**Hand-over after the visit: robot arm for telephone-frame lines**

The customer runs its own finishing machines in several plants and repairs them with its own fitters. It wants a six-axis collaborative robot arm with a gripper to load them, with people working alongside and no fence. We expect 3,000 a year. It is a mid-priced product: cost matters, but so does a stopped line.

- **Work:** painted telephone frames, 74 × 152 × 8 mm, on steel fixture plates, 70 × 148 × 5.8 mm, together 0.5 kg. The nests leave 8 mm free under the plate's long edges. Some stations hand over the frame alone. The paint must not be marked.
- **Cycle:** two shifts. The arm must take out a finished piece and put in a fresh one in a single visit to the machine.
- **Payload:** 5 kg at the tool flange, gripper and work included.
- **Reach:** tool flange 800 mm from the base axis, with the tool axis level and pointing outward.
- **Motion:** 180°/s at every joint. Base and wrists turn 300° either way. Repeats within ±0.2 mm.
- **Mass:** 26 kg at most with stand, gripper and work, so that two people can place it.
- **Mounting:** the bench takes four M8 screws on a 40 mm square. The arm's foot stands at least 150 mm above it. The foot must also fit the customer's other stands: four M8 screws on a 132 mm circle and two 8 mm pins.
- **Tool flange:** ISO 9409-1-50-4-M6.
- **Supply:** the existing control box gives 48 V, 600 W at most, fused at 12.5 A, and an RS-485 bus. Typical draw is 200 W. Air valves stand beside the box.
- **Environment:** indoors, dust and splashes, IP54.
- **Safety:** ISO 10218-1 and ISO/TS 15066. If power fails, the arm must hold itself up; slight settling is accepted. If air fails, a plate must stay held.
- **Repair:** a fitter changes a faulty joint on site with hand tools.

# The design

### How long the arm may be

The flange must reach 800 mm with the tool axis level and pointing outward. I take 425 mm from shoulder to elbow and 392.25 mm from elbow to wrist. With 82.3 mm more to the tool face, that gives 900 mm in the arm's own plane, or 907 mm from the base axis. Two links of 350 mm would stop at 791 mm.

Extra length costs torque. The worst case is the arm stretched out level, with 5 kg centred 88 mm beyond the flange. The wrist adds √(94.65² + 170.3²) = 195 mm, so the load's lever is 1.01 m and its moment 50 N m. The arm's own estimated masses add about 55 N m, so the shoulder holds about 105 N m. Links of 500 and 450 mm would need about 121 N m.

The forearm runs beside the upper arm, their centre lines 121 mm apart. In one plane the tubes would meet as the elbow folds. Side by side, 41 mm stays free between them. That clears a finger but not a hand, so the force limit must cover the fold.

### Two joint sizes for six axes

| Axis | Holds, N m | Reducer, lasting / peak |
|---|---|---|
| Base | 0 on a level bench | 108 / 150 |
| Shoulder | 105 | 108 / 150 |
| Elbow | 45 | 108 / 150 |
| Wrist 1 | 10.5 | 11 / 28 |
| Wrist 2 | 8.5 | 11 / 28 |
| Wrist 3 | 0.5, one plate off centre | 11 / 28 |

The elbow could use a middle size, but a third family would mean more tools and more spares for the customer. Three large and three small joints cover everything.

Repeating within ±0.2 mm rules out ordinary planetary gears: 3 arcminutes of play at 0.94 m is 0.8 mm. I use strain wave reducers, sizes 25 and 14. Their crossed rollers carry the tilting load, which must still be checked against the supplier's rating.

The ratio is 101, so 180°/s needs 3,030 rpm from motors good for 3,100. The large motor gives 1.7 N m, and 1.7 × 101 × 0.7 = 120 N m at the joint. The small one gives 0.42 × 101 × 0.66 = 28 N m. Both are frameless, on hollow shafts.

### Holding the arm when power fails

A spring-applied disc brake would need a magnet that pulls against its full clamping spring, 300 N here, all day. Instead a spring lifts a small pin into the path of a four-lugged star on the motor shaft. With the pin down, the solenoid only has to beat 0.46 N, and pushes 0.87 N when hot.

The star is squeezed between two bronze washers and slips to spare the gear: 2 × 300 N × 0.12 × 0.020 m = 1.44 N m, or 145 N m at the joint. That lies above the 105 N m held and below the 150 N m peak, leaving out the gear's own friction, which helps to hold but loads the gear further while the star slips. The price is settling: the star may turn a quarter turn before a lug meets the pin, 0.9° at the joint, and may then slip a little.

### A gripper with two working sides

With one gripping side the arm must put the finished piece down before it can load a fresh one. I put two like sides back to back, square to the tool axis. One takes out, wrist 3 turns half round, and the other puts in. The gripper weighs an estimated 2.8 kg; with two pieces that makes 3.8 kg, inside the 5 kg.

Steel jaws alone could mark the paint, and soft fingers alone let go without air. Each side therefore has both. Four silicone fingers, 94 × 104 mm apart, close on the frame's long edges under about 1 bar. Two aluminium jaws with rubber pads grip the plate and hook 6 mm under it. Springs close the jaws with 30 N and air opens them. At a friction of 0.6 the pads hold 2 × 30 × 0.6 = 36 N, against 5 N of weight.

The fingers stand on 10 mm acrylic frames, which weigh less than half as much as aluminium ones. Metal port plates take the fittings' threads.

### Housings, links and how they are made

The joint housings and the elbow bend have inner rooms and curved outsides that would take long to mill. At 3,000 to 9,000 of each a year, die-cast A380 pays for its tools. Bores, seats and threads are machined afterwards. Shoulder and elbow share one housing.

Most round pieces are turned from 6061: base, flanges, tool mount, seal plates and tubes. The upper arm tube is 86 mm outside. At 150 N m its thinnest section, 86 over 81 mm, sees 150,000 / 13,300 = 11 MPa; the pin's hole trebles that to 34 MPa, against about 95 MPa in fatigue. Both link tubes are bonded and pinned to their ends.

Joints meet in a lip with radial screws, ten M4 or eight M3. The forearm's seam at the elbow bears the elbow's torque in bending, so it has fifteen M3; at 150 N m the worst takes about 4 × 150 / (15 × 0.063) = 635 N.

The caps are moulded in PC-ABS and sit on foam gaskets. A split acetal ring and a stretched rubber band close each seam.

The stand is a 160 mm length of 80 mm profile under a 15 mm plate, which puts the foot 175 mm up.

### Wires inside, hoses outside

Supply and bus run from board to board through the hollow shafts and the tubes, where they cannot snag. The power wires lie loose, so that each twists on its own, and are held on both sides of every joint. Each pole has three AWG20 wires as far as the elbow. There a 5 A fuse feeds the wrists through one AWG22.

Four 6 mm air hoses would not fit beside the bus in the wrists' 10 mm cable tubes. They hang outside in a tied loop, which limits turning.

### Building it and changing a joint

Each joint is built on the bench. Stator, shaft, seal plate and reducer go in from the output side, brake and code disc from the cap's side. Wave generator and code disc are pressed on with the shaft's far end on an anvil, so no bearing takes the force. The output flange and the board follow. The base and shoulder joints are joined first and set on the foot. Links, elbow and wrists follow outward, the bus plug passing through each joint.

To change a joint, the fitter takes off the caps, unplugs the bus and cuts its tie, rolls back the band, springs off the ring and undoes the seam. The upper arm's ends have twelve axial M4 each.

### Check against the brief

- **Payload 5 kg:** centred up to 88 mm beyond the flange, the holding torque is not yet shown, as estimated masses leave only 3% in hand at the shoulder and 5% at wrist 1. The joints must be weighed before release, and if need be the links shortened or wrist 1's reducer enlarged; the tilting load on the crossed rollers is to be tested. Five kilograms on top of the gripper would exceed the lasting torque.
- **Reach 800 mm:** met, 907 mm.
- **Speed 180°/s:** met by the motors' rating, as 3,100 rpm give 184°/s; with only 2% in hand, full speed under full load is to be tested. One large joint at rated torque and full speed draws 10.1 A, so moves must be planned within 600 W. The speed limit for people's safety, below, keeps the stretched-out arm slower; whether the customer can accept that is still to be asked.
- **Turning 300° either way:** the joints give 360°, but with the hoses fitted it is missed, at about half a turn. Before release the hoses must be clipped along the arm, with slack at every joint, for 300° either way at the base and each wrist. How much, and whether it can snag, has to be worked out and tested. The model still has the hoses in their tied loop. The wrist also meets the shoulder before the elbow folds fully.
- **Repeatability, 200 W typical draw, IP54, two-shift life of the twisting wires:** to be tested. The reducers' life has to be worked out from the cycle's mean torque and speed.
- **Mass 26 kg:** met by estimate, 23.4 kg.
- **Foot height:** met, 175 mm.
- **Bench, foot and tool flange patterns:** met, with four M8 on a 40 mm square, four M8 and two 8 mm pins on a 132 mm circle, and four M6 on a 50 mm circle.
- **One-visit exchange:** met by the two sides.
- **Unmarked paint and the fingers' hold on a bare frame:** to be tested. The jaws reach 11 mm below a bare frame, so the customer must say whether those stations leave that room.
- **Plate held without air:** met, 36 N.
- **8 mm free under the plate's edges:** met; the jaws reach 5.2 mm below the plate.
- **Arm held without power:** met by calculation, 145 against 105 N m at the shoulder and 20 against 10.5 N m at wrist 1; it relies on the washers' friction, which above 0.124 would load the large gear beyond its peak even without the gear's own friction. If the gears lose as much when driven backwards, a slip loads them with 145 / 0.7 = 207 and 20 / 0.66 = 30 N m, beyond their peaks of 150 and 28. The supplier must allow that as a rare shock, or the wave springs must be weaker. Friction, the gear's load during a slip and settling are to be tested.
- **ISO 10218-1 and ISO/TS 15066:** to be tested. Force is judged from motor current, without a force sensor. With the arm stretched out and the shoulder alone at full speed, gripper and work would strike a person at π × 1.01 = 3.2 m/s with ½ × 3.8 × 3.2² = 19 J, far too hard. Without a fence people can always reach it, so the controller holds the arm to a lower speed at all times, and a second processor on each drive board watches its joint's speed and can cut the motor's power and drop the brake on its own. How low that speed must be has to be worked out from ISO/TS 15066 before release, and it may lengthen the cycle. One joint's speed does not show the gripper's, which grows with the arm's reach and adds up over the joints. So the limit that each board watches for must allow for the arm's pose and the other joints, and this too has to be worked out and tested before release.
- **Joint change on site:** possible with hand tools; the time is to be tested.
- **Price:** not costed.

design.py (build123d, millimetres) builds the pieces and their assembly, and ends with product, the parts list, where each made piece names the folder of its shop programs. Its other words: bodies: what moves as one, the first standing still; joins: how the copies of a body hold; joints: a tree, each at 0 in the pose drawn; flexible: thin and springy; stops: copies that meet at the end of a range; couples: gears, screws, belts and cables; followers: pushed along until they touch; springs: their two ends; cables: drawn only; order: each copy with the way it comes from, and how far; show: about six seconds of the product at work; stands: false if it is held, hung or bolted down; mounted: what a wall, door or bench holds; limbs: a latch, tab or flap that bends as part of its piece; yearly: how many are made in a year; spec: the ratings, loads, sizes and flows of such a product; drives: what moves each axis; tools: tool points with their payload; harnesses: wires and cables with their ends, holds and runs, cut to length. Part 1 of 3:

FILE: design.py
import math
from collections import defaultdict
from functools import cache

from build123d import *


# ---------------------------------------------------------------- sizes: axes
SHOULDER_HEIGHT, UPPER_ARM, FOREARM = 89.16, 425, 392.25
SHOULDER_OFFSET, WRIST_OFFSET, WRIST_STEP, TOOL_STEP = 135.85, 109.15, 94.65, 82.3
ELBOW_OFFSET = SHOULDER_OFFSET + WRIST_STEP - WRIST_OFFSET
POSE = {"base": 15, "shoulder": -47, "elbow": -139, "wrist 1": -176, "wrist 2": 0, "wrist 3": -15}
TRAVEL, SPEED, RATIO = 360, 180, 101  # a 100 to 1 reducer with its flexspline held gives 101 to 1

# ---------------------------------------------------------------- sizes: joints
PITCH = {2: 0.4, 2.5: 0.45, 3: 0.5, 4: 0.7, 5: 0.8, 6: 1, 8: 1.25}
CLEAR = {2.5: 2.9, 3: 3.4, 4: 4.5, 5: 5.5, 6: 6.6, 8: 9}
HEAD = {2.5: 4.5, 3: 5.5, 4: 7, 5: 8.5, 6: 10, 8: 13}
COUNTERBORE = {3: 6, 4: 8, 6: 11, 8: 15}
SLIP, TIGHT, PRESS, BOND = 0.04, 0.012, 0.02, 0.05  # on diameter: pilots, ground bearing journals (m5), dowels in reamed holes, glue lines
CLOSE, TUBE_PRESS, RING_PRESS = 0.015, 0.04, 0.035  # on diameter: the seats that centre the wave generator; the cable tube in its flange and in its encoder ring
HUB_PRESS = 0.03  # on diameter: the ground seats in the H6 bores of wave generator and code disc
STOCK, DRAFT = 0.5, 1.5  # die castings
CAP_WALL, GASKET, GASKET_GAP = 2, 2, 1.35
BAND_STRETCH = 1.6  # on diameter, twice the rubber's tolerance; slide ring and skirt shut the band in at its sides
POST_D = 6  # posts for board and cap
LEAD_ANGLE, LEAD_HOLE, LEAD_DEPTH = -90, 10, 6
STAR, LUGS = 1.5, 4  # at full speed a gap lasts 3.3 ms or more, in which the pin rises 0.55 into the lugs' path
LUG_TIP, LUG_CORNER, LUG_BLEND = 2.5, 1, 8
PIN_D, PIN_SHANK, PIN_LEN, PIN_HEAD, PIN_HEAD_T, PIN_EDGE, PIN_STROKE = 4, 3.95, 9, 11, 2.3, 0.1, 2.5
SPRING_D, SPRING_WIRE, SPRING_FITTED, SPRING_FREE = 3.5, 0.25, 7, 11  # 0.17 to 0.46 N, on 0.04 N of pin and plunger
SOLENOID_D, SOLENOID_H, SOLENOID_EARS, SOLENOID_FOOT = 11, 18, 9.5, 1  # with its coil at 100 C it still pushes 0.32 to 0.87 N
BOARD, BOARD_EYE, BOARD_HOLE = 1.6, 10, 3.2
BRACKET_SPAN, BRACKET_W, BRACKET_PLAY = 13, 2.8, 0.15  # the cable bracket's legs stand in two notches of the eye
DISC, ENCODER_RING, ENCODER_GAP = 0.8, 2, 0.5
KEY_D, KEY_LEN, KEY_SET, NOTCH_DEPTH = 3, 6, 2.2, 4.2  # clocking pin of a seam
ARM_THREAD, POST_THREAD, EAR_THREAD = 8.2, 7.5, 6  # depths of tapped holes
CLIP_W, CLIP_T, CLIP_REACH, CLIP_THREAD, CLIP_BOSS = 6, 0.8, 6, 5, 9  # P-clips of the bus
TOOL_PINS = {"AI2": "white", "AI3": "brown", "DI1": "green", "DI0": "yellow", "+24V": "grey", "DO1": "pink", "DO0": "blue", "GND": "red"}  # M8 tool socket
OPTICAL_READER, MAGNETIC_READER = (4, 5, 2), (5, 5, 1)


class Joint:
    """Origin: where the port's axis (+x) crosses the joint's. The output looks to -z, the cap to +z. Heights follow from the stack."""

    def __init_subclass__(s):
        s.skirt = s.gap - s.low
        s.floor = s.web_z + s.web
        s.gear_thread = s.web + 3
        s.stack_z = s.web_z + s.coil + 1.5
        s.roof = s.stack_z + s.stack + s.coil + 1.5
        s.deck = s.roof + 3.5
        s.boss_z = s.roof + s.rear[2] + 1.3
        s.front_z = s.spline_z - 1 - s.front[2]
        s.clip_z = s.boss_z + 0.5
        s.star_z = s.clip_z + s.clip + s.washer
        s.wave_z = s.star_z + STAR + s.washer
        s.clip2_z = s.wave_z + s.wave
        s.shaft_top = s.clip2_z + s.clip + 3
        s.shaft_end, s.disc_bore = s.shaft_top - DISC, s.rear[0] - 0.1
        s.ring_z, s.ring_bore = s.shaft_top + ENCODER_GAP, s.tube_d - 1
        s.pin_z = s.star_z - 0.5 - PIN_HEAD_T
        s.solenoid_z = s.star_z + 3.5
        s.board_z = s.shaft_top + 4
        s.cap_seat = s.board_z + BOARD + s.standoff
        s.tie_x, s.tie_z = s.sleeve + 2.5, s.deck - 5.5


class Large(Joint):
    """Base, shoulder and elbow."""
    name, flanged = "Large", False
    r, neck, inside = 58, 57, 54.5  # radii of the barrel, the port and the room under the cap
    low, port, gap, pale = 66.35, 69.5, 9.2, 3.2  # to the neighbour's shoulder, to the port's own; the seam, and its pale share
    rim, slant = 38, 22.5  # plane on which the cap sits
    top, taper, round_tall, round_short = 69, 4, 14, 2.5  # cap
    lip_d, lip_len, spigot, play = 109, 11.5, 103, 0.09  # the port's lip over the next output flange
    port_floor = 25
    m, seam_n, seam_screw = 4, 10, 10
    gear_d, gear_pcd, gear_n, gear_screw = 110, 102, 12, 35  # strain wave reducer of size 25
    spline_d, spline_pcd, spline_n, spline_screw, race_d, hat_d = 85, 77, 16, 16, 89, 62
    spline_z, race_z, hat_z = -54, -43, -20
    web_z, web = -17, 7  # the wall that the reducer is screwed to
    motor_d, stack, coil, air_d, rotor_bore, sleeve = 80, 20, 5, 54, 42, 43.5
    front, rear, seal = (30, 42, 7), (35, 44, 5), (35, 45, 5)  # bearings 6806 and 6707, lip seal
    bore, cam_d, cam_flats, brake_flats = 25, 33, 31, 32.6  # motor shaft
    tube_d, tube_bore, hub_d, hub_z = 22, 19, 32, -72  # cable tube
    clip, groove, clip_w, washer, washer_d, wave = 1.5, 33, 3.9, 1.5, 45, 1.4  # brake stack
    star_r, lug_r, lug_root, pin_r, brake_angle = 22, 25, 7, 46, 90
    # The brake's wave spring: thickness and waves, force, free height. Bronze on phosphated steel under a film of MoS2 paste has a friction of 0.12,
    # so the star slips at 1.44 N m, 145 at the joint.
    clutch, clutch_newtons, clutch_free = (0.6, 4), 300, 2.1
    disc_d, ring_d = 54, 34  # encoders
    post_r, posts = 47, (45, 135, -135, -45)  # the cap's screws
    board_r, eye, standoff, bus_d = 51, 16, 20, 4.2
    rated, peak = 108, 150
    peak_amps = 15.6  # at 0.136 N m an ampere, through a gear that passes on 70%


class Flanged(Large):
    """Shoulder and elbow housings: the port is faced and tapped for the upper arm."""
    flanged, port, port_floor = True, 67, 21


class Small(Joint):
    """The three wrists."""
    name, flanged = "Small", False
    r, neck, inside = 38.5, 37.5, 35.8
    low, port, gap, pale = 46.5, 48.15, 7, 2.7
    rim, slant = 27, 21
    top, taper, round_tall, round_short = 58, 1.5, 13, 10
    lip_d, lip_len, spigot, play = 70, 9, 63, 0.07
    port_floor = 22.5
    m, seam_n, seam_screw = 3, 8, 10
    gear_d, gear_pcd, gear_n, gear_screw = 70, 64, 8, 25  # strain wave reducer of size 14
    spline_d, spline_pcd, spline_n, spline_screw, race_d, hat_d = 50, 44, 8, 12, 54, 35.6
    spline_z, race_z, hat_z = -37, -30, -13.5
    web_z, web = -11.5, 6
    motor_d, stack, coil, air_d, rotor_bore, sleeve = 50, 14, 4, 35, 26, 28
    front, rear, seal = (17, 26, 5), (20, 27, 4), (20, 28, 4)  # bearings 6803 and 6704, lip seal
    bore, cam_d, cam_flats, brake_flats = 14, 19, 17.6, 18.4
    tube_d, tube_bore, hub_d, hub_z = 13, 10, 20, -50
    clip, groove, clip_w, washer, washer_d, wave = 1.2, 19, 2.6, 1, 28, 0.9
    star_r, lug_r, lug_root, pin_r, brake_angle = 14, 16, 6, 29, 116
    clutch, clutch_newtons, clutch_free = (0.35, 3), 70, 1.5  # the star slips at 0.2 N m, 20 at the joint
    disc_d, ring_d = 36, 22
    post_r, posts = 30, (52, 180, -52)
    board_r, eye, standoff, bus_d = 34, 10, 12, 2.4
    rated, peak = 11, 28  # the reducer's limits; with 5 kg in all on the flange, the first wrist holds 10.5 N m at most
    peak_amps = 4.4  # at 0.095 N m an ampere, through a gear that passes on 66%


class Root(Small):
    """The forearm's seam at the elbow, which bears the elbow's torque in bending."""
    seam_n = 2 * Small.seam_n  # the clocking pin takes one of these places


# ---------------------------------------------------------------- sizes: stand and links
COLUMN, COLUMN_H, COLUMN_GRID = 80, 160, 40
PLATE_T = 15
COLUMN_THREAD, PLATE_SINK, BASE_PIN_DEPTH = 18, 9, 7
BASE_D, BASE_RIM, BASE_SEAT, BASE_POCKET = 149, 11, 12, 15
BASE_PCD, BASE_HOLE, BASE_PIN, BASE_PIN_ANGLES = 132, 8.5, 8, (135, 315)
BASE_H = SHOULDER_HEIGHT - Large.low
BASE_ROOM, BASE_FLOOR, BASE_EYE, EARTH_AT, BASE_CLIP_R = 96, 5, 62, (0, 40), 34.5
INLET_ANGLE, INLET_X, INLET_Z, INLET_M, INLET_SEAT = 45, 62, 12, 12, 20
ARM_D, ARM_BORE, ARM_FLANGE, ARM_PCD, ARM_N = 86, 80, 5, 103, 12
ARM_PILOT, ARM_PILOT_LEN, ARM_PIN_ANGLE, ARM_PIN_OUT = 96, 4, 105, 2.5
ARM_COLLAR, ARM_SEAT, ARM_GRIP, ARM_EYE = 9, 81, 22, 73
ARM_LEN = UPPER_ARM - 2 * (Flanged.port + ARM_COLLAR)
BEND_H, BEND_PORT = ELBOW_OFFSET - Large.low, 58
BEND_ROWS = [((Large.neck, 0), (-Large.neck, 0), Large.neck), ((55.8, 4), (-54, 19), 54), ((54, 9), (-40, 51), 46.5), ((53.5, 13), (-13, 78), 40.5),
             ((55, 16), (22, 90.5), 38), ((BEND_PORT, BEND_H - Small.neck), (BEND_PORT, BEND_H + Small.neck), Small.neck)]  # throat, back, half width
BEND_ROOM = [(-20, -51.1, 51.1, 51.1), (12, -49.9, 49.5, 49), (22, -48.2, 47, 45.9), (34, -43.9, 46.5, 41.5), (46, -37.2, 46, 37.1), (58, -28.5, 45.5, 32.4),
             (68, -17.2, 45, 27.9), (76, -7.5, 44.6, 21.7), (82, 5.3, 44.3, 15.4)]  # z, x from, x to, half width
TUBE_D, TUBE_BORE, TUBE_SEAT, TUBE_GRIP, TUBE_PIN_AT = 75, 70, 71, 16, 11
TUBE_LEN = FOREARM - BEND_PORT - Small.port - 2 * Small.gap
ARM_TUBE = ARM_D, ARM_BORE, ARM_SEAT, ARM_GRIP + 0.5, ARM_LEN
FOREARM_TUBE = TUBE_D, TUBE_BORE, TUBE_SEAT, TUBE_GRIP + Small.lip_len - Small.gap, TUBE_LEN
TOOL_H = TOOL_STEP - Small.low
TOOL_FACE, TOOL_STEP_H, TOOL_RECESS, TOOL_PCD, TOOL_PIN = 63, 6.5, 31.5, 50, 6  # ISO 9409-1-50-4-M6
TOOL_ROOM, TOOL_LEDGE, TOOL_WELL, TOOL_FLOOR = 58, 15.5, 40, 11
TOOL_RELIEF, TOOL_RELIEF_W, TOOL_PAD_ANGLE = 1.2, 12, 23  # the ledge is milled down to two pads for the board
TOOL_BOARD_D, TOOL_BOARD_SCREWS = 56, [(0, 24), (0, -24)]
TOOL_TIE_Y, TOOL_TIE_HOLES = -13, 6.4  # the bus is tied to the bridge between two holes of the board
TOOL_BUS_AT, TOOL_BUS_PEGS = (-12, 9), [(0, -9.68), (-2.5, -9.68)]  # pin 1 of the angled Nano-Fit header, and its pegs from there
TOOL_RECESS_DEPTH, TOOL_THREAD = 6, 9.8
TOOL_SOCKET_X, TOOL_SOCKET_Z, TOOL_SOCKET_SEAT = 34.5, 25, 14

# ---------------------------------------------------------------- sizes: gripper (x along the tool axis, z along the fingers)
GRIPPER_AT = 88
ADAPTER_D, ADAPTER_T, ADAPTER_SINK, ADAPTER_BORE, ADAPTER_SCREWS = 98, 10, 6.3, 18, (60, 16)
BODY_PILOT, BODY_PILOT_LEN, DRIVER_HOLE = 25, 7, 6.6  # a straight driver reaches the body's screws through its far wall and the manifold's foot
BODY_L, BODY_HALF, BODY_W, BODY_WALL = 140, 45, 50, 8
FRAME_T, FRAME_L, FRAME_WEB = 10, 136, 60
FINGERS = (94, 104)  # apart
FINGER_ROWS = [(0, -10, 10, 14), (7, -10, 10, 14), (12, -10.4, 14, 16.5), (17, -10, 9, 15), (22, -10.4, 13.5, 16.5), (27, -10, 8.5, 15),
               (32, -10.4, 12.5, 16.5), (37, -10.2, 7.5, 15.5), (42, -10.4, 9, 16), (52, -10.4, -3, 13)]  # z, gripping face, back, half width
FINGER_BEND = [-30, 15]
PORT_PLATE, PORT_SCREWS, FRAME_HOLES = (28, 22, 4), (21, 15), (15, 120)
PORT_D, PORT_RING, PORT_GROOVE = 4, (8, 1.5), (9, 2, 1.15)  # air way; O-ring; its groove's mean diameter, width and depth
FINGER_WALL, FINGER_FOOT = 2, (27, 36, 2.4)
CLAMP, CLAMP_SCREWS = (32, 44, 4.5), (24, 36)
AIR_BODY, AIR_SCREWS, AIR_PLATE, AIR_RODS = (60, 50, 22), (40, 41), 8, (13.5, -4.5)
JAW_OPEN, JAW_SPARE = 11, 4  # each jaw's stroke outward from the work, and what is left inward: it grips plates from 63 wide
JAW_STROKE = JAW_OPEN + JAW_SPARE
JAW_IN, JAW_OUT, JAW_HOOK, JAW_W, JAW_ROOT, JAW_TIP, JAW_SCREWS, JAW_SINK = 42.5, 58, 29, 50, 58, 117, (-18, 0, 18), 2.2
JAW_PAD, PAD_SQUEEZE = (5, 48, 1.5), 0.2  # with a friction of 0.6 the two pads hold the plate by 36 N
MANIFOLD, GALLERY_Z, GALLERY_D, MANIFOLD_SCREWS, MANIFOLD_FOOT, MANIFOLD_THREAD = (16, 128, 36), 7.5, 4.2, 34, 9, 9.5
FITTING_H, FITTING_COLLAR = 14.5, 2.2
PHONE, PHONE_Z, FIXTURE = (74, 152, 8), 98, (70, 148, 5.8)
SWITCH_Y, SWITCH_H = 33, 20  # pressure switch
HOSE_LOOP, HOSE_LANE = [(-287, -145, 264, -90), (-271, -135, 196, -64), (-227, -120, 139, -40), (-141, -95, 103, -10)], 3.2  # x, y, z and slope
HOSE_TAILS = [[(-84, -88, 77, -45)], [(-33, -76, 92, -10), (41, -68, 66, -28)], [(-34, -69, 82, -10), (38, -61, 63, -22)], [(-88, -81, 74, -50)]]
HOSE_D, HOSE_LANDING = 6, (110, 12)  # from each tail's end to where it lies on the floor
FRAME_FACE = BODY_HALF + FRAME_T


# ---------------------------------------------------------------- helpers
ON = (Align.CENTER, Align.CENTER, Align.MIN)
UNDER = (Align.CENTER, Align.CENTER, Align.MAX)
CUT = Mode.SUBTRACT
FLIP, ALONG_X = Rot(180, 0, 0), Rot(0, 90, 0)


def sin(angle):
    return math.sin(math.radians(angle))


def cos(angle):
    return math.cos(math.radians(angle))


def tan(angle):
    return math.tan(math.radians(angle))


def around(r, angle, z=0):
    return (r * cos(angle), r * sin(angle), z)


def spaced(n, between=False):
    """n angles all round; between: half a step on."""
    return [360 / n * (k + between / 2) for k in range(n)]


def corners(apart):
    return [(i * apart[0] / 2, j * apart[1] / 2) for i in (1, -1) for j in (1, -1)]


def radial(r, angle, z):
    """A place on a cylinder whose z looks outward."""
    return Rot(0, 0, angle) * Pos(r, 0, z) * ALONG_X


def section(points):
    """Half section of a turned piece from (radius, z); a third number chamfers that corner, or rounds it if negative."""
    with BuildSketch() as sketch:
        Polygon(*[p[:2] for p in points], align=None)
        for r, z, size in [p for p in points if len(p) == 3]:
            (chamfer if size > 0 else fillet)(sketch.vertices().sort_by_distance((r, z))[0], abs(size))
    return Plane.XZ * sketch.face()


def turned(points):
    with BuildPart() as piece:
        revolve(section(points), Axis.Z)
    return piece.part


def ring(outer, inner, z0, z1):
    return turned([(inner / 2, z0), (outer / 2, z0), (outer / 2, z1), (inner / 2, z1)])


def drill(places, d, depth):
    """Holes along -z of each place, in the piece that is being built."""
    with Locations(*places):
        Cylinder(d / 2, depth, align=UNDER, mode=CUT)


def tapped_hole(m, depth):
    """Along +z: the thread, and the tap drill's run-out and point."""
    r, end = (m - PITCH[m]) / 2, depth + 3 * PITCH[m]
    return turned([(0, 0), (m / 2, 0), (m / 2, depth), (r, depth), (r, end), (0, end + r * tan(31))])


def closed_curve(points):
    return Wire([Edge.make_spline(points, periodic=True, parameters=list(range(len(points) + 1)))])


def hoop(a, b, half):
    """An oval section from a to b, both (x, z), and half as wide to each side in y."""
    a, b = Vector(a[0], 0, a[1]), Vector(b[0], 0, b[1])
    return Face(closed_curve([(a + b) / 2 + (a - b) / 2 * cos(t) + Vector(0, half * sin(t), 0) for t in range(15, 375, 15)]))


def sculpted(bands, fullness=math.sqrt(0.5)):
    """A solid lofted band by band through ovals (a, b, half). A band runs from its first oval to its last, and bends toward those between."""
    faces = []
    for band in bands:
        for i, j in corners((2, 2)):
            net = []
            for a, b, half in band:
                a, b = Vector(a[0], 0, a[1]), Vector(b[0], 0, b[1])
                end, side = (a if i > 0 else b), Vector(0, j * half, 0)
                net.append([end, end + side, (a + b) / 2 + side])
            faces.append(Face.make_bezier_surface(net, [[1, fullness, 1]] * len(net)))
    rims = [[min(face.edges(), key=lambda e: (e @ 0.5 - face.position_at(u, 0.5)).length) for face in four] for four, u in ((faces[:4], 0), (faces[-4:], 1))]
    return Solid(Shell(faces + [Face(Wire(rim)) for rim in rims])).fix()


# ---------------------------------------------------------------- seams
def lip_stock(s):
    """The lip as cast, on its shoulder at z = 0."""
    return turned([(0, 0), (s.neck - 0.3, 0), (s.lip_d / 2 + STOCK, STOCK), (s.lip_d / 2 + STOCK, s.lip_len + STOCK), (0, s.lip_len + STOCK)])


def lip_corners(s, z=0):
    """A finished lip on a shoulder at z, from the outside in."""
    return [(s.lip_d / 2, z), (s.lip_d / 2, z + s.lip_len), (s.spigot / 2, z + s.lip_len, 0.5), (s.spigot / 2, z - 1.5)]


def lip_waste(s):
    return turned([(0, s.lip_len + 2), (s.r + 2, s.lip_len + 2), (s.r + 2, 0), *lip_corners(s), (0, -1.5)][::-1])


def seam_angles(s):
    """Where the screws stand, from the clocking pin."""
    return spaced(s.seam_n)[1:] if s is Root else spaced(s.seam_n, True)


def pierce_lip(s, at):
    """Countersunk radial holes, and the notch for the clocking pin."""
    with Locations(*[at * radial(s.lip_d / 2 + 1, a, s.gap / 2) for a in seam_angles(s)]):
        Cylinder(CLEAR[s.m] / 2, 7, align=UNDER, mode=CUT)
        Cone(0.12 * s.m, 1.12 * s.m + 1, s.m + 1, align=UNDER, rotation=(0, 0, 45), mode=CUT)
    with Locations(at * Pos((s.lip_d + s.spigot) / 4, 0, s.lip_len)):
        Box(7, KEY_D + 0.1, NOTCH_DEPTH, align=UNDER, mode=CUT)


def pierce_spigot(s, z):
    """Tapped radial holes and the clocking pin's, for a lip whose shoulder lies at z."""
    drill([radial(s.lip_d / 2, a, z + s.gap / 2) for a in seam_angles(s)], s.m, s.seam_screw + 1.5)
    drill([radial(s.spigot / 2, 0, z + s.lip_len - KEY_SET)], KEY_D - PRESS, KEY_LEN / 2 + 0.6)


def slide_ring_corners(s):
    inner, end = s.lip_d / 2 + 0.25, s.gap - 0.4
    return [(inner, 0), (s.r + 0.3, 0), (s.r + 0.25, s.pale), (inner + 1.55, s.pale), (inner + 1.45, end), (inner + 0.15, end)]


def slide_ring(s):
    """Split, so that it springs over the port once the seam's screws are in."""
    with BuildPart() as piece:
        revolve(section(slide_ring_corners(s)), Axis.Z, 358.5)
    return piece.part


def band_corners(s):
    """As moulded; stretched over the slide ring, it stands just proud of the ring's pale edge."""
    seat, end = s.lip_d / 2 + 1.75, s.gap - 0.1
    inner, outer = seat - BAND_STRETCH / 2, s.r + 0.6 - BAND_STRETCH / 2
    return [(inner, s.pale), (outer, s.pale), (outer, end), (inner, end)]


# ---------------------------------------------------------------- housings
def rim_plane(s, lift=0):
    return Plane((0, 0, s.rim + lift), x_dir=(cos(s.slant), 0, sin(s.slant)), z_dir=(-sin(s.slant), 0, cos(s.slant)))


def port_place(s):
    return Pos(s.port, 0, 0) * ALONG_X


def flared_port(s):
    """The port's neck, which flares out until it runs into the barrel."""
    turns = range(-70, 290, 10)

    def point(turn, t):
        c, n = cos(turn), sin(turn)
        flare = min(s.neck + 0.1 + n * n * (2.2 + 0.8 * s.r * (c * n) ** 2), (s.r - 0.35) / max(abs(c), 0.01))
        root = Vector(math.sqrt((s.r - 0.3) ** 2 - (flare * c) ** 2), flare * c, flare * n)
        crease = Vector(math.sqrt(s.r**2 - (s.neck * c) ** 2), s.neck * c, s.neck * n)
        return root * (1 - t) ** 2 + crease * 2 * t * (1 - t) + Vector(s.port, s.neck * c, s.neck * n) * t * t

    hoops = [closed_curve([point(turn, k / 5) for turn in turns]) for k in range(6)]
    heart = closed_curve([Vector(0, 9 * cos(turn), 9 * sin(turn)) for turn in turns])
    return Solid(Shell([Face(heart), *Shell.make_loft([heart, hoops[0]], True).faces(), *Shell.make_loft(hoops).faces(), Face(hoops[-1])])).fix()


@cache
def housing_skin(s):
    """The outside as cast."""
    with BuildPart() as skin:
        Cylinder(s.r, 4 * s.r, rotation=(0, 0, 170))
        add(flared_port(s))
        split(bisect_by=rim_plane(s), keep=Keep.BOTTOM)
        split(bisect_by=Plane.XY.offset(s.skirt - STOCK), keep=Keep.TOP)
        with Locations(port_place(s)):
            add(turned([(0, 0), (s.neck - 0.3, 0), (s.neck - 1, STOCK), (0, STOCK)]) if s.flanged else lip_stock(s))
    return skin.part


def lead_window(s):
    return around(s.sleeve - 3, LEAD_ANGLE, s.deck)


def solenoid_ears(s, z):
    return [Rot(0, 0, s.brake_angle) * Pos(s.pin_r, y, z) for y in (SOLENOID_EARS, -SOLENOID_EARS)]


def clip_seat(s):
    """On a boss of the motor's sleeve, facing the port; the clip's loop lies on y = 0."""
    return Pos(s.tie_x, -CLIP_REACH, s.tie_z) * ALONG_X * Rot(0, 0, 90)


@cache
def motor_sleeve(s):
    """What stands on the web under the cap, as cast: the motor's sleeve, the bearing's boss, and posts for board, brake and cable clip"""
    posts = [((0, 0), 2 * s.sleeve, s.deck), ((0, 0), s.rear[1] + 7, s.boss_z), (around(s.pin_r, s.brake_angle), 2 * PIN_D, s.pin_z - 0.3)]
    posts += [(around(s.post_r, a), POST_D, s.board_z + STOCK) for a in s.posts] + [((s.sleeve - 1, -CLIP_REACH, 0), CLIP_BOSS, s.deck - 0.5)]
    posts += [(tuple(at.position), 5, s.solenoid_z) for at in solenoid_ears(s, 0)]
    with BuildPart() as sleeve:
        for at, d, top in posts:
            high = top - s.floor + 1
            with Locations((at[0], at[1], top)):
                Cone(d / 2 + high * tan(1), d / 2, high, align=UNDER)
        with BuildSketch(Plane.XY.offset(s.floor - 1)):
            for (x, y, _), d, _ in posts[2:]:
                with Locations(Pos(x, y) * Rot(0, 0, math.degrees(math.atan2(y, x)))):
                    Rectangle(math.hypot(x, y) - s.sleeve + 2, d + 0.4, align=(Align.MAX, Align.CENTER))
        extrude(amount=s.deck - s.floor, taper=1)  # ribs tie the posts to the sleeve
    return sleeve.part


def cap_well(s):
    """The room from the web up through the rim."""
    return turned([(0, s.floor), (s.inside - 0.9, s.floor, -1), (s.inside + 0.3, s.top), (0, s.top)])


@cache
def port_core(s):
    """The port's room; it opens into the well above the web, which is the wires' way."""
    r, deep = (s.neck - 4.5 if s.flanged else s.spigot / 2 - 0.7), s.port - s.port_floor
    with BuildPart() as core:
        with Locations(port_place(s) * Pos(0, 0, -deep)):
            Cone(r - deep * tan(DRAFT), r + 25 * tan(DRAFT), deep + 25, align=ON)
        if s.flanged:
            with BuildSketch(Plane(port_place(s)).offset(-deep)):
                with PolarLocations(ARM_PCD / 2, ARM_N):
                    SlotCenterToCenter(3, 8.6)
                with Locations(around(ARM_PCD / 2, ARM_PIN_ANGLE)):
                    Circle(4.3)
            extrude(amount=deep + 25, taper=0.65, mode=CUT)  # ribs for the upper arm's screws, pilot and pin
        with Locations((0, 0, s.floor)):
            Cylinder(s.r, s.r, align=UNDER, rotation=(0, 0, 180), mode=CUT)
        add(cap_well(s), rotation=(0, 0, 180), mode=CUT)
    return core.part


def housing_bores(s):
    """Diameter and end of each bore, from the skirt inward: relief, reducer, stator, windings, bearing, shaft."""
    return [(s.gear_d + 1, s.race_z - 1), (s.gear_d + SLIP, s.web_z), (s.motor_d + BOND, s.stack_z + s.stack), (s.motor_d - 2, s.roof),
            (s.rear[1] + 0.02, s.roof + s.rear[2]), (s.rear[1] - 2, s.boss_z + 0.3)]


def housing(s):
    with BuildPart() as piece:
        add(housing_skin(s))
        add(cap_well(s), rotation=(0, 0, 180), mode=CUT)
        add(port_core(s), mode=CUT)
        add(motor_sleeve(s))
        drill([(0, 0, s.skirt)], 4 * s.r, 2)
        for d, end in housing_bores(s):
            drill([Pos(0, 0, end) * Rot(0, 0, 180)], d, end - s.skirt)
        with Locations((0, 0, s.race_z - 1)):
            Cone(s.gear_d / 2 + 0.5, s.gear_d / 2 - 0.5, 1, align=ON, mode=CUT)  # lead-in for the reducer
        with Locations((0, 0, s.web_z)):
            Cone(s.motor_d / 2 + 0.5, s.motor_d / 2 - 0.5, 1, align=ON, mode=CUT)  # lead-in for the stator
        with Locations((0, 0, s.web_z)), PolarLocations(s.gear_pcd / 2, s.gear_n, 180 / s.gear_n):
            add(tapped_hole(s.m, s.gear_thread), mode=CUT)
        drill([around(s.post_r, a, s.board_z + 1) for a in s.posts], POST_D + 1, 1)  # faced: they set the encoders' gaps
        drill([around(s.post_r, a, s.board_z) for a in s.posts], 3, POST_THREAD)
        drill(solenoid_ears(s, s.solenoid_z), 2.5, EAR_THREAD)
        drill([around(s.pin_r, s.brake_angle, s.pin_z)], PIN_D - 0.2, PIN_LEN + SPRING_FITTED)
        drill([around(s.pin_r, s.brake_angle, s.pin_z)], PIN_D, PIN_LEN + 1)
        drill([lead_window(s)], LEAD_HOLE, LEAD_DEPTH)
        drill([clip_seat(s) * Pos(0, 0, 2)], 20, 2)
        drill([clip_seat(s)], 2.5, CLIP_THREAD)
        if s.flanged:
            drill([port_place(s) * Pos(0, 0, 2)], 2 * s.r, 2)
            drill([port_place(s)], ARM_PILOT, ARM_PILOT_LEN + 0.5)
            with Locations(port_place(s)):
                Cone(ARM_PILOT / 2 - 0.5, ARM_PILOT / 2 + 0.5, 1, align=UNDER, mode=CUT)  # lead-in for the upper arm
            drill([port_place(s) * Pos(*around(ARM_PCD / 2, ARM_PIN_ANGLE))], KEY_D - PRESS, KEY_LEN - ARM_PIN_OUT + 0.3)
            drill([port_place(s) * Pos(*around(ARM_PCD / 2, a)) for a in spaced(ARM_N)], 4, ARM_THREAD)
        else:
            with Locations(port_place(s)):
                add(lip_waste(s), mode=CUT)
            pierce_lip(s, port_place(s))
    return piece.part


# ---------------------------------------------------------------- caps
def rim_oval(s, r, lift):
    return (r, s.rim + lift + r * tan(s.slant)), (-r, s.rim + lift - r * tan(s.slant)), r


def cap_bands(s, start, wall=0):
    """From the slanted rim the cap tapers, then rounds over into its flat top."""
    def oval(short_in, tall_in, short_down, tall_down):
        r = s.r - 0.4
        return (r - short_in, s.top - short_down), (tall_in - r, s.top - tall_down), r - (short_in + tall_in) / 2

    shoulder = oval(0.3 + wall, s.taper + wall, s.round_short + 0.8 * wall, s.round_tall)
    corner = oval(0.7 + wall, 1.35 * s.taper + wall, wall, wall)
    flat = oval(0.8 * s.round_tall, s.taper + s.round_tall, wall, wall)
    steps = 2 if wall and s is Large else 1

    def between(t):
        return (*[tuple(p + t * (q - p) for p, q in zip(a, b)) for a, b in zip(start[:2], shoulder[:2])], start[2] + t * (shoulder[2] - start[2]))

    return [[between(k / steps), between((k + 1) / steps)] for k in range(steps)] + [[shoulder, corner, flat]]


def screw_pockets(s, r, z, flare):
    """A pocket for each screw, open outward, or the boss under it."""
    with BuildPart() as pockets:
        with BuildSketch(Plane.XY.offset(z)):
            with Locations(*[Rot(0, 0, a) * Pos(s.post_r + 8, 0) for a in s.posts]):
                SlotCenterToCenter(16, 2 * r)
        extrude(amount=s.top + 1 - z, taper=-flare)
    return pockets.part


@cache
def cap_outside(s):
    with BuildPart() as outside:
        foot, bead, edge, root = [rim_oval(s, s.r + out, lift) for out, lift in ((0.9, GASKET_GAP), (0.8, 2.6), (0.75, 3.7), (-0.3, 4))]
        add(sculpted([[foot, bead], [bead, edge, root], *cap_bands(s, root)]))
        add(screw_pockets(s, 3.3, s.cap_seat + CAP_WALL, 3), mode=CUT)
        drill([around(s.post_r, a, s.cap_seat + CAP_WALL) for a in s.posts], CLEAR[3], CAP_WALL)
    return outside.part


@cache
def cap_inside(s):
    with BuildPart() as inside:
        add(sculpted(cap_bands(s, rim_oval(s, s.r - 2.1, -1), CAP_WALL)))
        add(screw_pockets(s, 4.8, s.cap_seat, 3), mode=CUT)
    return inside.part


def cap(s):
    with BuildPart() as piece:
        add(cap_outside(s))
        add(cap_inside(s), mode=CUT)
    return piece.part


def gasket_ovals(s):
    return [(r / cos(s.slant), r) for r in (s.r + 0.3, s.r - 2.8)]


def gasket(s):
    outer, inner = gasket_ovals(s)
    with BuildPart() as piece:
        with BuildSketch():
            Ellipse(*outer)
            Ellipse(*inner, mode=CUT)
        extrude(amount=GASKET)
    return piece.part


# ---------------------------------------------------------------- made pieces inside a joint
def output_flange_corners(s):
    face, collar, seat = -s.low - 0.5, s.lip_len - s.low, s.front_z - s.wave
    return [(s.tube_d / 2, s.hub_z, 0.4), (s.hub_d / 2, s.hub_z, 0.5), (s.hub_d / 2, face), ((s.spigot - s.play) / 2, face, 0.6), ((s.spigot - s.play) / 2, collar),
            (s.lip_d / 2 - 1, collar), (s.lip_d / 2 - 1, s.spline_z + 2, 0.3), ((s.spline_d + CLOSE) / 2, s.spline_z + 2, 0.4), ((s.spline_d + CLOSE) / 2, s.spline_z),
            ((s.front[1] + CLOSE) / 2, s.spline_z, 0.5), ((s.front[1] + CLOSE) / 2, seat), (s.tube_d / 2, seat)]


def spline_screw_seat(s):
    return -s.low - 0.3 + s.m


def output_flange(s):
    with BuildPart() as piece:
        revolve(section(output_flange_corners(s)), Axis.Z)
        drill([around(s.spline_pcd / 2, a, s.spline_z) for a in spaced(s.spline_n)], CLEAR[s.m], 15)
        drill([around(s.spline_pcd / 2, a, spline_screw_seat(s)) for a in spaced(s.spline_n)], COUNTERBORE[s.m], 6)
        pierce_spigot(s, -s.low)
    return piece.part


def cable_tube_corners(s):
    """Its collar stops on the output flange, and the encoder ring on its shoulder. Both seats are turned in one chucking, and the mouth is rounded for the bus."""
    land, r, seat, top = (s.tube_d + TUBE_PRESS) / 2, s.tube_d / 2 - 0.05, (s.ring_bore + RING_PRESS) / 2, s.ring_z + ENCODER_RING
    return [(s.tube_bore / 2, s.hub_z - 1.2, -1.5), (r + 1.3, s.hub_z - 1.2), (r + 1.3, s.hub_z), (land, s.hub_z), (land, s.front_z - 0.5), (r, s.front_z),
            (r, s.ring_z), (seat, s.ring_z), (seat, top, 0.3), (s.tube_bore / 2, top, 0.3)]


def seal_plate_corners(s):
    r, boss, foot = s.gear_d / 2 - 0.01, s.seal[1] / 2 + 2, s.web_z - s.seal[2] - 1.5
    return [(s.seal[0] / 2 + 1, foot), (boss, foot, 0.3), (boss, s.hat_z), (r, s.hat_z), (r, s.web_z, 0.4), (s.seal[1] / 2, s.web_z, 0.4),
            (s.seal[1] / 2, foot + 1), (s.seal[0] / 2 + 1, foot + 1)]


def seal_plate(s):
    with BuildPart() as piece:
        revolve(section(seal_plate_corners(s)), Axis.Z)
        drill([around(s.gear_pcd / 2, a, s.web_z) for a in spaced(s.gear_n, True)], CLEAR[s.m], 5)
    return piece.part


def cam_span(s):
    return s.spline_z - 1, s.race_z + 3


def ground_rounds(s):
    """Diameter, from and to: the front journal, the lip seal's hardened track, the rear journal, the wave generator's seat, the code disc's."""
    return [(s.front[0] + TIGHT, s.front_z, cam_span(s)[0]), (s.seal[0], cam_span(s)[1], s.stack_z - 4), (s.rear[0] + TIGHT, s.roof, s.boss_z - 0.5),
            (s.cam_d + HUB_PRESS, *cam_span(s)), (s.disc_bore + HUB_PRESS, s.boss_z - 0.5, s.shaft_end)]


def motor_shaft_corners(s, stock=0):
    front, track, rear, cam, disc = [d / 2 + stock for d, _, _ in ground_rounds(s)]
    run, rotor = s.rear[0] / 2, (s.rotor_bore - BOND) / 2
    (cam_from, cam_to), rotor_end = cam_span(s), s.stack_z + s.stack + 2
    return [(s.bore / 2, s.front_z, 0.3), (front, s.front_z, 0.4 + stock), (front, cam_from), (cam, cam_from, 0.3 + stock),
            (cam, cam_to + 2 * stock), (track, cam_to + 2 * (stock + track - cam)), (track, s.stack_z - 4),  # the cone leads the lip seal on
            (rotor + 1.2, s.stack_z - 4), (rotor + 1.2, s.stack_z - 2), (rotor, s.stack_z - 2), (rotor, rotor_end, 0.5), (run + 1, rotor_end), (run + 1, s.roof),
            (rear, s.roof), (rear, s.boss_z - 1), (disc, s.boss_z - 0.5), (disc, s.shaft_end, 0.4 + stock), (s.bore / 2, s.shaft_end, 0.3)]


def clip_grooves(s):
    """From and to, DIN 471: the wave spring pushes each circlip against the far flank."""
    return [(s.clip_z, s.clip_z + s.clip + 0.1), (s.clip2_z - 0.1, s.clip2_z + s.clip)]


def motor_shaft(s):
    start, end = cam_span(s)
    with BuildPart() as piece:
        revolve(section(motor_shaft_corners(s)), Axis.Z)
        for z0, z1 in clip_grooves(s):
            add(ring(s.rear[0] + 1, s.groove, z0, z1), mode=CUT)
        with Locations(*[(side * ((s.cam_flats - BOND) / 2 + 2), 0, start) for side in (1, -1)]):
            Box(4, s.cam_d, end - start, align=ON, mode=CUT)  # flats that drive the wave generator
        with Locations(*[(side * (s.brake_flats / 2 + 2), 0, s.clip_z + s.clip / 2) for side in (1, -1)]):
            Box(4, s.rear[0], s.shaft_top - s.clip_z, align=ON, mode=CUT)  # flats that drive the friction washers
    return piece.part


def star_outline(s):
    """x, y and corner radius, round the lugs and the rim between them. The lugs taper and the rim is slim, so that both spring as the pin catches them."""
    tip, step = s.pin_r - PIN_D / 2 - 0.8, 360 / LUGS
    lug = [(s.lug_r, -s.lug_root / 2, LUG_BLEND), (tip, -LUG_TIP / 2, LUG_CORNER), (tip, LUG_TIP / 2, LUG_CORNER), (s.lug_r, s.lug_root / 2, LUG_BLEND),
           (*around(s.star_r, step / 2)[:2], LUG_BLEND)]
    return [(x * cos(k * step) - y * sin(k * step), x * sin(k * step) + y * cos(k * step), r) for k in range(LUGS) for x, y, r in lug]


def brake_star(s):
    with BuildPart() as piece:
        with BuildSketch() as outline:
            Polygon(*[p[:2] for p in star_outline(s)], align=None)
            for x, y, r in star_outline(s):
                fillet(outline.vertices().sort_by_distance((x, y))[0], r)
            Circle(s.rear[0] / 2 + 0.1, mode=CUT)
        extrude(amount=STAR)
    return piece.part


def friction_washer_profile(s):
    """Keyed on the shaft's flats, so that only the star slips and the circlips carry no torque."""
    with BuildSketch() as bore:
        Circle(s.rear[0] / 2 + 0.05)
        Rectangle(s.brake_flats + 0.15, s.washer_d, mode=Mode.INTERSECT)
    with BuildSketch() as profile:
        Circle(s.washer_d / 2)
        add(bore.sketch, mode=CUT)
    return profile.face()


def friction_washer(s):
    with BuildPart() as piece:
        extrude(friction_washer_profile(s), s.washer)
    return piece.part


def brake_pin_corners(stock=0):
    shank = PIN_SHANK / 2 + stock
    return [(0, -PIN_LEN), (shank, -PIN_LEN, 0.3 + stock), (shank, 0), (PIN_HEAD / 2, 0), (PIN_HEAD / 2, PIN_HEAD_T, PIN_EDGE), (0, PIN_HEAD_T)]


def make_brake_pin():
    return turned(brake_pin_corners())


def make_brake_spring():
    return ring(SPRING_D, SPRING_D - 2 * SPRING_WIRE, 0, SPRING_FITTED)


def make_cable_bracket():
    """Snaps into the notches of the board's eye once the bus's plug is through, y up from the board; the bus is tied to its post."""
    leg = BRACKET_SPAN / 2
    with BuildPart() as piece:
        with BuildSketch():
            Polygon((leg - 1.1, -BOARD - 1.3), (leg - 0.2, -BOARD - 1.3), (leg + 0.55, -BOARD - 0.45), (leg + 0.55, -BOARD - 0.25), (leg, -BOARD - 0.25), (leg, 4),
                    (leg + 1.3, 4), (leg + 1.3, 0), (leg + 2.8, 0), (leg + 2.8, 5.5), (leg - 1.1, 5.5), align=None)
            mirror(about=Plane.YZ)
        extrude(amount=BRACKET_W, dir=(0, 0, 1))
        with BuildSketch():
            with Locations((0, 4.75)):
                Rectangle(2 * leg + 5.6, 1.5)
            with Locations((0, 7)):
                Rectangle(3, 6)
        extrude(amount=-1.8)
    return piece.part


def board_notches(s):
    """Centre and radius of the notches for the bus, the solenoid and the motor's leads."""
    return [(around(s.board_r + 1, 0), 6), (around(s.pin_r + 1, s.brake_angle), SOLENOID_D / 2 + 1.7), (around(s.board_r - 0.5, LEAD_ANGLE), 5.5)]


def board_eye(s):
    """It lets the bus's plug through, and keys the cable bracket."""
    with BuildSketch() as eye:
        RectangleRounded(BOARD_EYE, s.eye, 3)
        RectangleRounded(BRACKET_SPAN + 3 * BRACKET_PLAY, BRACKET_W + 2 * BRACKET_PLAY, 0.5)
    return eye.sketch


def drive_board(s):
    with BuildPart() as piece:
        with BuildSketch():
            Circle(s.board_r)
            add(board_eye(s), mode=CUT)
            for at, r in board_notches(s) + [(around(s.post_r, a), BOARD_HOLE / 2) for a in s.posts]:
                with Locations(at):
                    Circle(r, mode=CUT)
        extrude(amount=BOARD)
    return piece.part


def tool_board_blank():
    with BuildPart() as piece:
        Cylinder(TOOL_BOARD_D / 2, BOARD, align=ON)
        drill([(x, y, BOARD) for x, y in TOOL_BOARD_SCREWS], BOARD_HOLE, BOARD)
        drill([(side * TOOL_TIE_HOLES / 2, TOOL_TIE_Y, BOARD) for side in (1, -1)], BOARD_HOLE, BOARD)
    return piece.part


def make_tool_board():
    with BuildPart() as piece:
        add(tool_board_blank())
        drill([Pos(*TOOL_BUS_AT, BOARD) * Pos(*peg) for peg in TOOL_BUS_PEGS], 1.7, BOARD)
    return piece.part


# ---------------------------------------------------------------- the two sizes
def make_base_housing():
    return housing(Large)


def make_arm_housing():
    return housing(Flanged)


def make_wrist_housing():
    return housing(Small)


def make_large_cap():
    return cap(Large)


def make_small_cap():
    return cap(Small)


def make_large_gasket():
    return gasket(Large)


def make_small_gasket():
    return gasket(Small)


def make_large_slide_ring():
    return slide_ring(Large)


def make_small_slide_ring():
    return slide_ring(Small)


def make_large_band():
    return turned(band_corners(Large))


def make_small_band():
    return turned(band_corners(Small))


def make_large_output_flange():
    return output_flange(Large)


def make_small_output_flange():
    return output_flange(Small)


def make_large_cable_tube():
    return turned(cable_tube_corners(Large))


def make_small_cable_tube():
    return turned(cable_tube_corners(Small))


def make_large_seal_plate():
    return seal_plate(Large)


def make_small_seal_plate():
    return seal_plate(Small)


def make_large_motor_shaft():
    return motor_shaft(Large)


def make_small_motor_shaft():
    return motor_shaft(Small)


def make_large_brake_star():
    return brake_star(Large)


def make_small_brake_star():
    return brake_star(Small)


def make_large_friction_washer():
    return friction_washer(Large)


def make_small_friction_washer():
    return friction_washer(Small)


def make_large_drive_board():
    return drive_board(Large)


def make_small_drive_board():
    return drive_board(Small)


# ---------------------------------------------------------------- stand and links
def column_outlines():
    """The profile's outline, and its hollows other than the four screw ports: slot 8, on a 40 grid."""
    h, g = COLUMN / 2, COLUMN_GRID / 2
    slot = [(0, -4.1), (4.3, -4.1), (4.3, -10), (7, -10), (12.3, -4.5), (12.3, 4.5), (7, 10), (4.3, 10), (4.3, 4.1), (0, 4.1)]
    side = [(h - deep, y + across) for y in (-g, g) for deep, across in slot] + [(h - 4 + 4 * cos(a), h - 4 + 4 * sin(a)) for a in range(0, 91, 15)]

    def quarter(points, a):
        return [(x * cos(a) - y * sin(a), x * sin(a) + y * cos(a)) for x, y in points]

    heart = [(16, -12), (25, -12), (31, -7), (h - 3, -7), (h - 3, 7), (31, 7), (25, 12), (16, 12)]
    corner = [(h - 7.5, h - 7.5), (h - 2.5, h - 7.5), (h - 2.5, h - 3.5), (h - 3.5, h - 2.5), (h - 7.5, h - 2.5)]
    return [p for a in spaced(4) for p in quarter(side, a)], [[p for a in spaced(4) for p in quarter(heart, a)]] + [quarter(corner, a) for a in spaced(4)]


def make_column():
    outline, hollows = column_outlines()
    ports = [(x, y, COLUMN_H) for x, y in corners((COLUMN_GRID, COLUMN_GRID))]
    with BuildPart() as piece:
        with BuildSketch():
            Polygon(*outline, align=None)
            for hollow in hollows:
                Polygon(*hollow, align=None, mode=CUT)
        extrude(amount=COLUMN_H)
        drill(ports, 6.8, COLUMN_H)
        drill(ports, 8, COLUMN_THREAD)
        drill([(x, y, COLUMN_THREAD) for x, y, _ in ports], 8, COLUMN_THREAD)  # for the screws of the bench
    return piece.part


def stand_plate_corners():
    return [(0, 0), (BASE_D / 2, 0, 0.6), (BASE_D / 2, PLATE_T, 0.6), (0, PLATE_T)]


def make_stand_plate():
    ports = [(x, y, PLATE_T) for x, y in corners((COLUMN_GRID, COLUMN_GRID))]
    with BuildPart() as piece:
        revolve(section(stand_plate_corners()), Axis.Z)
        drill(ports, CLEAR[8], PLATE_T)
        drill(ports, COUNTERBORE[8], PLATE_SINK)
        drill([around(BASE_PCD / 2, a, PLATE_T) for a in spaced(4)], 8, PLATE_T)
        drill([around(BASE_PCD / 2, a, PLATE_T) for a in BASE_PIN_ANGLES], BASE_PIN - PRESS, PLATE_T)
    return piece.part


def base_corners():
    return [(BASE_EYE / 2, 0), (BASE_D / 2, 0, 0.6), (BASE_D / 2, BASE_RIM), (Large.r + 2, BASE_H - 3), (Large.r + 0.3, BASE_H), *lip_corners(Large, BASE_H),
            (BASE_ROOM / 2, BASE_H - 1.5), (BASE_ROOM / 2, BASE_FLOOR), (BASE_EYE / 2, BASE_FLOOR, 0.5)]


BASE_CLIP = Rot(0, 0, INLET_ANGLE) * Pos(BASE_CLIP_R, -CLIP_REACH, BASE_FLOOR) * Rot(0, 0, 90)


def make_base():
    with BuildPart() as piece:
        revolve(section(base_corners()), Axis.Z)
        with BuildSketch(Plane.XY.offset(BASE_SEAT)):
            with PolarLocations(BASE_PCD / 2 + 10, 4):
                SlotCenterToCenter(20, BASE_POCKET)
        extrude(amount=BASE_H, mode=CUT)
        drill([around(BASE_PCD / 2, a, BASE_SEAT) for a in spaced(4)], BASE_HOLE, BASE_SEAT)
        drill([around(BASE_PCD / 2, a, BASE_PIN_DEPTH) for a in BASE_PIN_ANGLES], BASE_PIN + 0.03, BASE_PIN_DEPTH)
        drill([(*EARTH_AT, BASE_FLOOR)], 4, BASE_FLOOR)
        drill([BASE_CLIP], 2.5, BASE_FLOOR)
        with Locations(radial(INLET_X, INLET_ANGLE, INLET_Z)):  # seat and thread of the supply socket
            Cylinder(INLET_SEAT / 2, 20, align=ON, mode=CUT)
            Cylinder(INLET_M / 2, 18, align=UNDER, mode=CUT)
        pierce_lip(Large, Pos(0, 0, BASE_H))
    return piece.part


def tube_corners(outside, bore, seat, deep, length):
    end = [(bore / 2, deep), (seat / 2, deep), (seat / 2, 0, 0.4), (outside / 2, 0)]
    return end + [(p[0], length - p[1], *p[2:]) for p in end[::-1]]


def link_tube(outside, bore, seat, deep, length):
    """Bored at each end for the spigot that is bonded and pinned in it"""
    with BuildPart() as piece:
        revolve(section(tube_corners(outside, bore, seat, deep, length)), Axis.Z)
        drill([radial(outside / 2 + 1, 0, z) for z in (TUBE_PIN_AT, length - TUBE_PIN_AT)], KEY_D, 5)
    return piece.part


def make_upper_arm_tube():
    return link_tube(*ARM_TUBE)


def make_forearm_tube():
    return link_tube(*FOREARM_TUBE)


def arm_flange_corners():
    pilot, seat, end = (ARM_PILOT - Large.play) / 2, ARM_SEAT / 2 - BOND, ARM_COLLAR + ARM_GRIP
    return [(ARM_EYE / 2, -ARM_PILOT_LEN, 0.5), (pilot, -ARM_PILOT_LEN, 0.5), (pilot, 0), (Large.neck, 0), (Large.neck, ARM_FLANGE, 0.3), (ARM_D / 2, ARM_FLANGE, -3),
            (ARM_D / 2, ARM_COLLAR), (seat, ARM_COLLAR), (seat, end, 0.5), (ARM_EYE / 2, end, 0.5)]

def make_arm_flange():
    with BuildPart() as piece:
        revolve(section(arm_flange_corners()), Axis.Z)
        drill([around(ARM_PCD / 2, a, ARM_FLANGE) for a in spaced(ARM_N)], CLEAR[4], ARM_FLANGE)
        drill([Pos(*around(ARM_PCD / 2, ARM_PIN_ANGLE)) * FLIP], KEY_D + 0.03, ARM_PIN_OUT + 0.3)
        drill([radial(ARM_D / 2, 0, ARM_COLLAR + TUBE_PIN_AT)], KEY_D - PRESS, 8)
    return piece.part


BEND_OUTLET = Pos(BEND_PORT, 0, BEND_H) * ALONG_X


@cache
def bend_skin():
    with BuildPart() as skin:
        loft([hoop(*row) for row in BEND_ROWS])
        for s, at in ((Large, FLIP), (Small, BEND_OUTLET)):
            with Locations(at):
                add(lip_stock(s))
    return skin.part


@cache
def bend_cores():
    """The rooms behind the large and the small lip."""
    with BuildPart() as large:
        loft([hoop((x1, z), (x0, z), half) for z, x0, x1, half in BEND_ROOM], ruled=True)
    with BuildPart() as small:
        with Locations(BEND_OUTLET):
            add(turned([(0, -45), (Small.spigot / 2 - 1.5, -45, -8), (Small.spigot / 2 - 0.1, 25), (0, 25)]))
    return large.part, small.part


def make_elbow_bend():
    with BuildPart() as piece:
        add(bend_skin())
        for core in bend_cores():
            add(core, mode=CUT)
        for s, at in ((Large, FLIP), (Root, BEND_OUTLET)):
            with Locations(at):
                add(lip_waste(s), mode=CUT)
            pierce_lip(s, at)
    return piece.part


def tube_end_corners():
    """Bonded and pinned in the forearm; it stands in a small lip as an output flange does, and its holes suit either end"""
    spigot, seat, collar = (Small.spigot - Small.play) / 2, TUBE_SEAT / 2 - BOND, Small.lip_len
    return [(spigot - 6.5, -0.5, 0.5), (spigot, -0.5, 0.6), (spigot, collar), (seat, collar), (seat, collar + TUBE_GRIP, 0.25), (seat - 4, collar + TUBE_GRIP, 0.5),
            (seat - 4, collar + 3), (spigot - 6.5, collar + 3, 0.5)]


def make_tube_end():
    with BuildPart() as piece:
        revolve(section(tube_end_corners()), Axis.Z)
        pierce_spigot(Root, 0)
        drill([radial(TUBE_D / 2, 0, Small.gap + TUBE_PIN_AT)], KEY_D - PRESS, 8)
    return piece.part


def tool_mount_corners():
    return [(0, TOOL_RECESS_DEPTH), (TOOL_RECESS / 2, TOOL_RECESS_DEPTH), (TOOL_RECESS / 2, 0, 0.5), (TOOL_FACE / 2, 0, 0.6), (TOOL_FACE / 2, TOOL_STEP_H), (Small.neck, TOOL_STEP_H, 2), (Small.neck, TOOL_H),
            *lip_corners(Small, TOOL_H), (TOOL_ROOM / 2, TOOL_H - 1.5), (TOOL_ROOM / 2, TOOL_LEDGE), (TOOL_WELL / 2, TOOL_LEDGE), (TOOL_WELL / 2, TOOL_FLOOR), (0, TOOL_FLOOR)]


TOOL_RELIEF_R = (TOOL_ROOM - TOOL_RELIEF_W) / 2 - 0.3


def make_tool_mount():
    with BuildPart() as piece:
        revolve(section(tool_mount_corners()), Axis.Z)
        with BuildSketch(Plane.XY.offset(TOOL_LEDGE)):
            for a in (-90, 90):
                SlotArc(Edge.make_circle(TOOL_RELIEF_R, start_angle=a + TOOL_PAD_ANGLE, end_angle=a + 180 - TOOL_PAD_ANGLE), TOOL_RELIEF_W)
        extrude(amount=-TOOL_RELIEF, mode=CUT)
        drill([around(TOOL_PCD / 2, a, TOOL_THREAD) for a in spaced(4, True)], 6, TOOL_THREAD)
        drill([(TOOL_PCD / 2, 0, TOOL_STEP_H)], TOOL_PIN + 0.01, TOOL_STEP_H)
        with Locations(radial(TOOL_SOCKET_X, 0, TOOL_SOCKET_Z)):
            Cylinder(TOOL_SOCKET_SEAT / 2, 5, align=ON, mode=CUT)
            Cylinder(4, 8, align=UNDER, mode=CUT)
        drill([(x, y, TOOL_LEDGE) for x, y in TOOL_BOARD_SCREWS], 3, 6)
        pierce_lip(Small, Pos(0, 0, TOOL_H))
    return piece.part


# ---------------------------------------------------------------- gripper
def adapter_corners():
    pilot = (TOOL_RECESS - SLIP) / 2  # ISO 9409-1-50-4-M6
    boss, top = (BODY_PILOT - SLIP) / 2, ADAPTER_T + BODY_PILOT_LEN
    return [(ADAPTER_BORE / 2, -4), (pilot, -4, 0.6), (pilot, 0), (ADAPTER_D / 2, 0, 0.6), (ADAPTER_D / 2, ADAPTER_T, 0.6), (boss, ADAPTER_T), (boss, top, 0.8), (ADAPTER_BORE / 2, top, 0.5)]


def make_adapter():
    bolts = [around(TOOL_PCD / 2, a, ADAPTER_T) for a in spaced(4, True)]
    with BuildPart() as piece:
        revolve(section(adapter_corners()), Axis.Z)
        drill(bolts, CLEAR[6], ADAPTER_T)
        drill(bolts, COUNTERBORE[6], ADAPTER_SINK)
        drill([(TOOL_PCD / 2, 0, ADAPTER_T)], TOOL_PIN - PRESS, ADAPTER_T)
        drill([(x, y, ADAPTER_T) for x, y in corners(ADAPTER_SCREWS)], 5, ADAPTER_T)
    return piece.part


BODY_START = ADAPTER_T - GRIPPER_AT
SWITCH_PORT = Pos(-MANIFOLD[0] / 2, SWITCH_Y, GALLERY_Z) * Rot(0, -90, 0)


def manifold_screws(z):
    return [Pos(0, y, z) for y in (MANIFOLD_SCREWS / 2, -MANIFOLD_SCREWS / 2)]


def body_screws(x):
    """The axes of the screws that hold the body on the adapter."""
    return [Pos(x, y, z) * ALONG_X for z, y in corners(ADAPTER_SCREWS)]


BODY_SEAT, BODY_PIN = [Pos(BODY_START, 0, z) * Rot(0, -90, 0) for z in (0, -TOOL_PCD / 2)]


def make_gripper_body():
    """A length of box section, centred on the adapter's boss and clocked by the tool flange's own pin."""
    with BuildPart() as piece:
        with BuildSketch(Plane.XZ), Locations((BODY_START + BODY_L / 2, 0)):
            RectangleRounded(BODY_L, 2 * BODY_HALF, 1)
            Rectangle(BODY_L - 2 * BODY_WALL, 2 * (BODY_HALF - BODY_WALL), mode=CUT)
        extrude(amount=BODY_W / 2, both=True)
        for place, d in ((BODY_SEAT, BODY_PILOT), (BODY_PIN, TOOL_PIN + 0.03)):
            drill([place], d, BODY_WALL)
            with Locations(place):
                Cone(d / 2 - 0.5, d / 2 + 0.5, 1, align=UNDER, mode=CUT)
        drill(body_screws(BODY_START + BODY_WALL), CLEAR[5], BODY_WALL)
        drill(body_screws(BODY_START + BODY_L), DRIVER_HOLE, BODY_WALL)
        drill([side * Pos(x, y, BODY_HALF) for side in (Pos(), FLIP) for x, y in corners(AIR_SCREWS)], 4, BODY_WALL)
        with Locations(*manifold_screws(BODY_HALF)):
            CounterSinkHole(CLEAR[4] / 2, 4.6, BODY_WALL, 90)
    return piece.part


def finger_frame_profile():
    with BuildSketch() as profile:
        Rectangle(FRAME_WEB, FINGERS[1])
        with GridLocations(0, FINGERS[1], 1, 2):
            Rectangle(FRAME_L, CLAMP[1])
        fillet(profile.vertices(), 3)
    return profile.face()


def round_fingers(apart):
    """Four screws round each finger."""
    return [(x + i, y + j) for x, y in corners(FINGERS) for i, j in corners(apart)]


def make_finger_frame():
    with BuildPart() as piece:
        extrude(finger_frame_profile(), FRAME_T)
        drill([(x, y, FRAME_T) for x, y in corners(FINGERS)], PORT_D, FRAME_T)
        with Locations(*corners(FINGERS)):
            add(ring(PORT_GROOVE[0] + PORT_GROOVE[1], PORT_GROOVE[0] - PORT_GROOVE[1], 0, PORT_GROOVE[2]), mode=CUT)
        drill([Pos(x, y) * FLIP for x, y in round_fingers(PORT_SCREWS)], 2.5, EAR_THREAD + 0.7)
        drill([(x, y, FRAME_T) for x, y in corners(FRAME_HOLES)], CLEAR[3], FRAME_T)
        drill([(x, y, FRAME_T) for x, y in round_fingers(CLAMP_SCREWS)], 2.5, FRAME_T)
        drill([(x, y, FRAME_T) for x, y in corners(AIR_SCREWS)], CLEAR[4], FRAME_T)
    return piece.part


def make_port_plate():
    """It carries the fitting's thread, and is sealed to the acrylic by an O-ring."""
    with BuildPart() as piece:
        Box(*PORT_PLATE, align=ON)
        drill([(0, 0, PORT_PLATE[2])], 5, PORT_PLATE[2])
        drill([(x, y, PORT_PLATE[2]) for x, y in corners(PORT_SCREWS)], CLEAR[2.5], PORT_PLATE[2])
    return piece.part
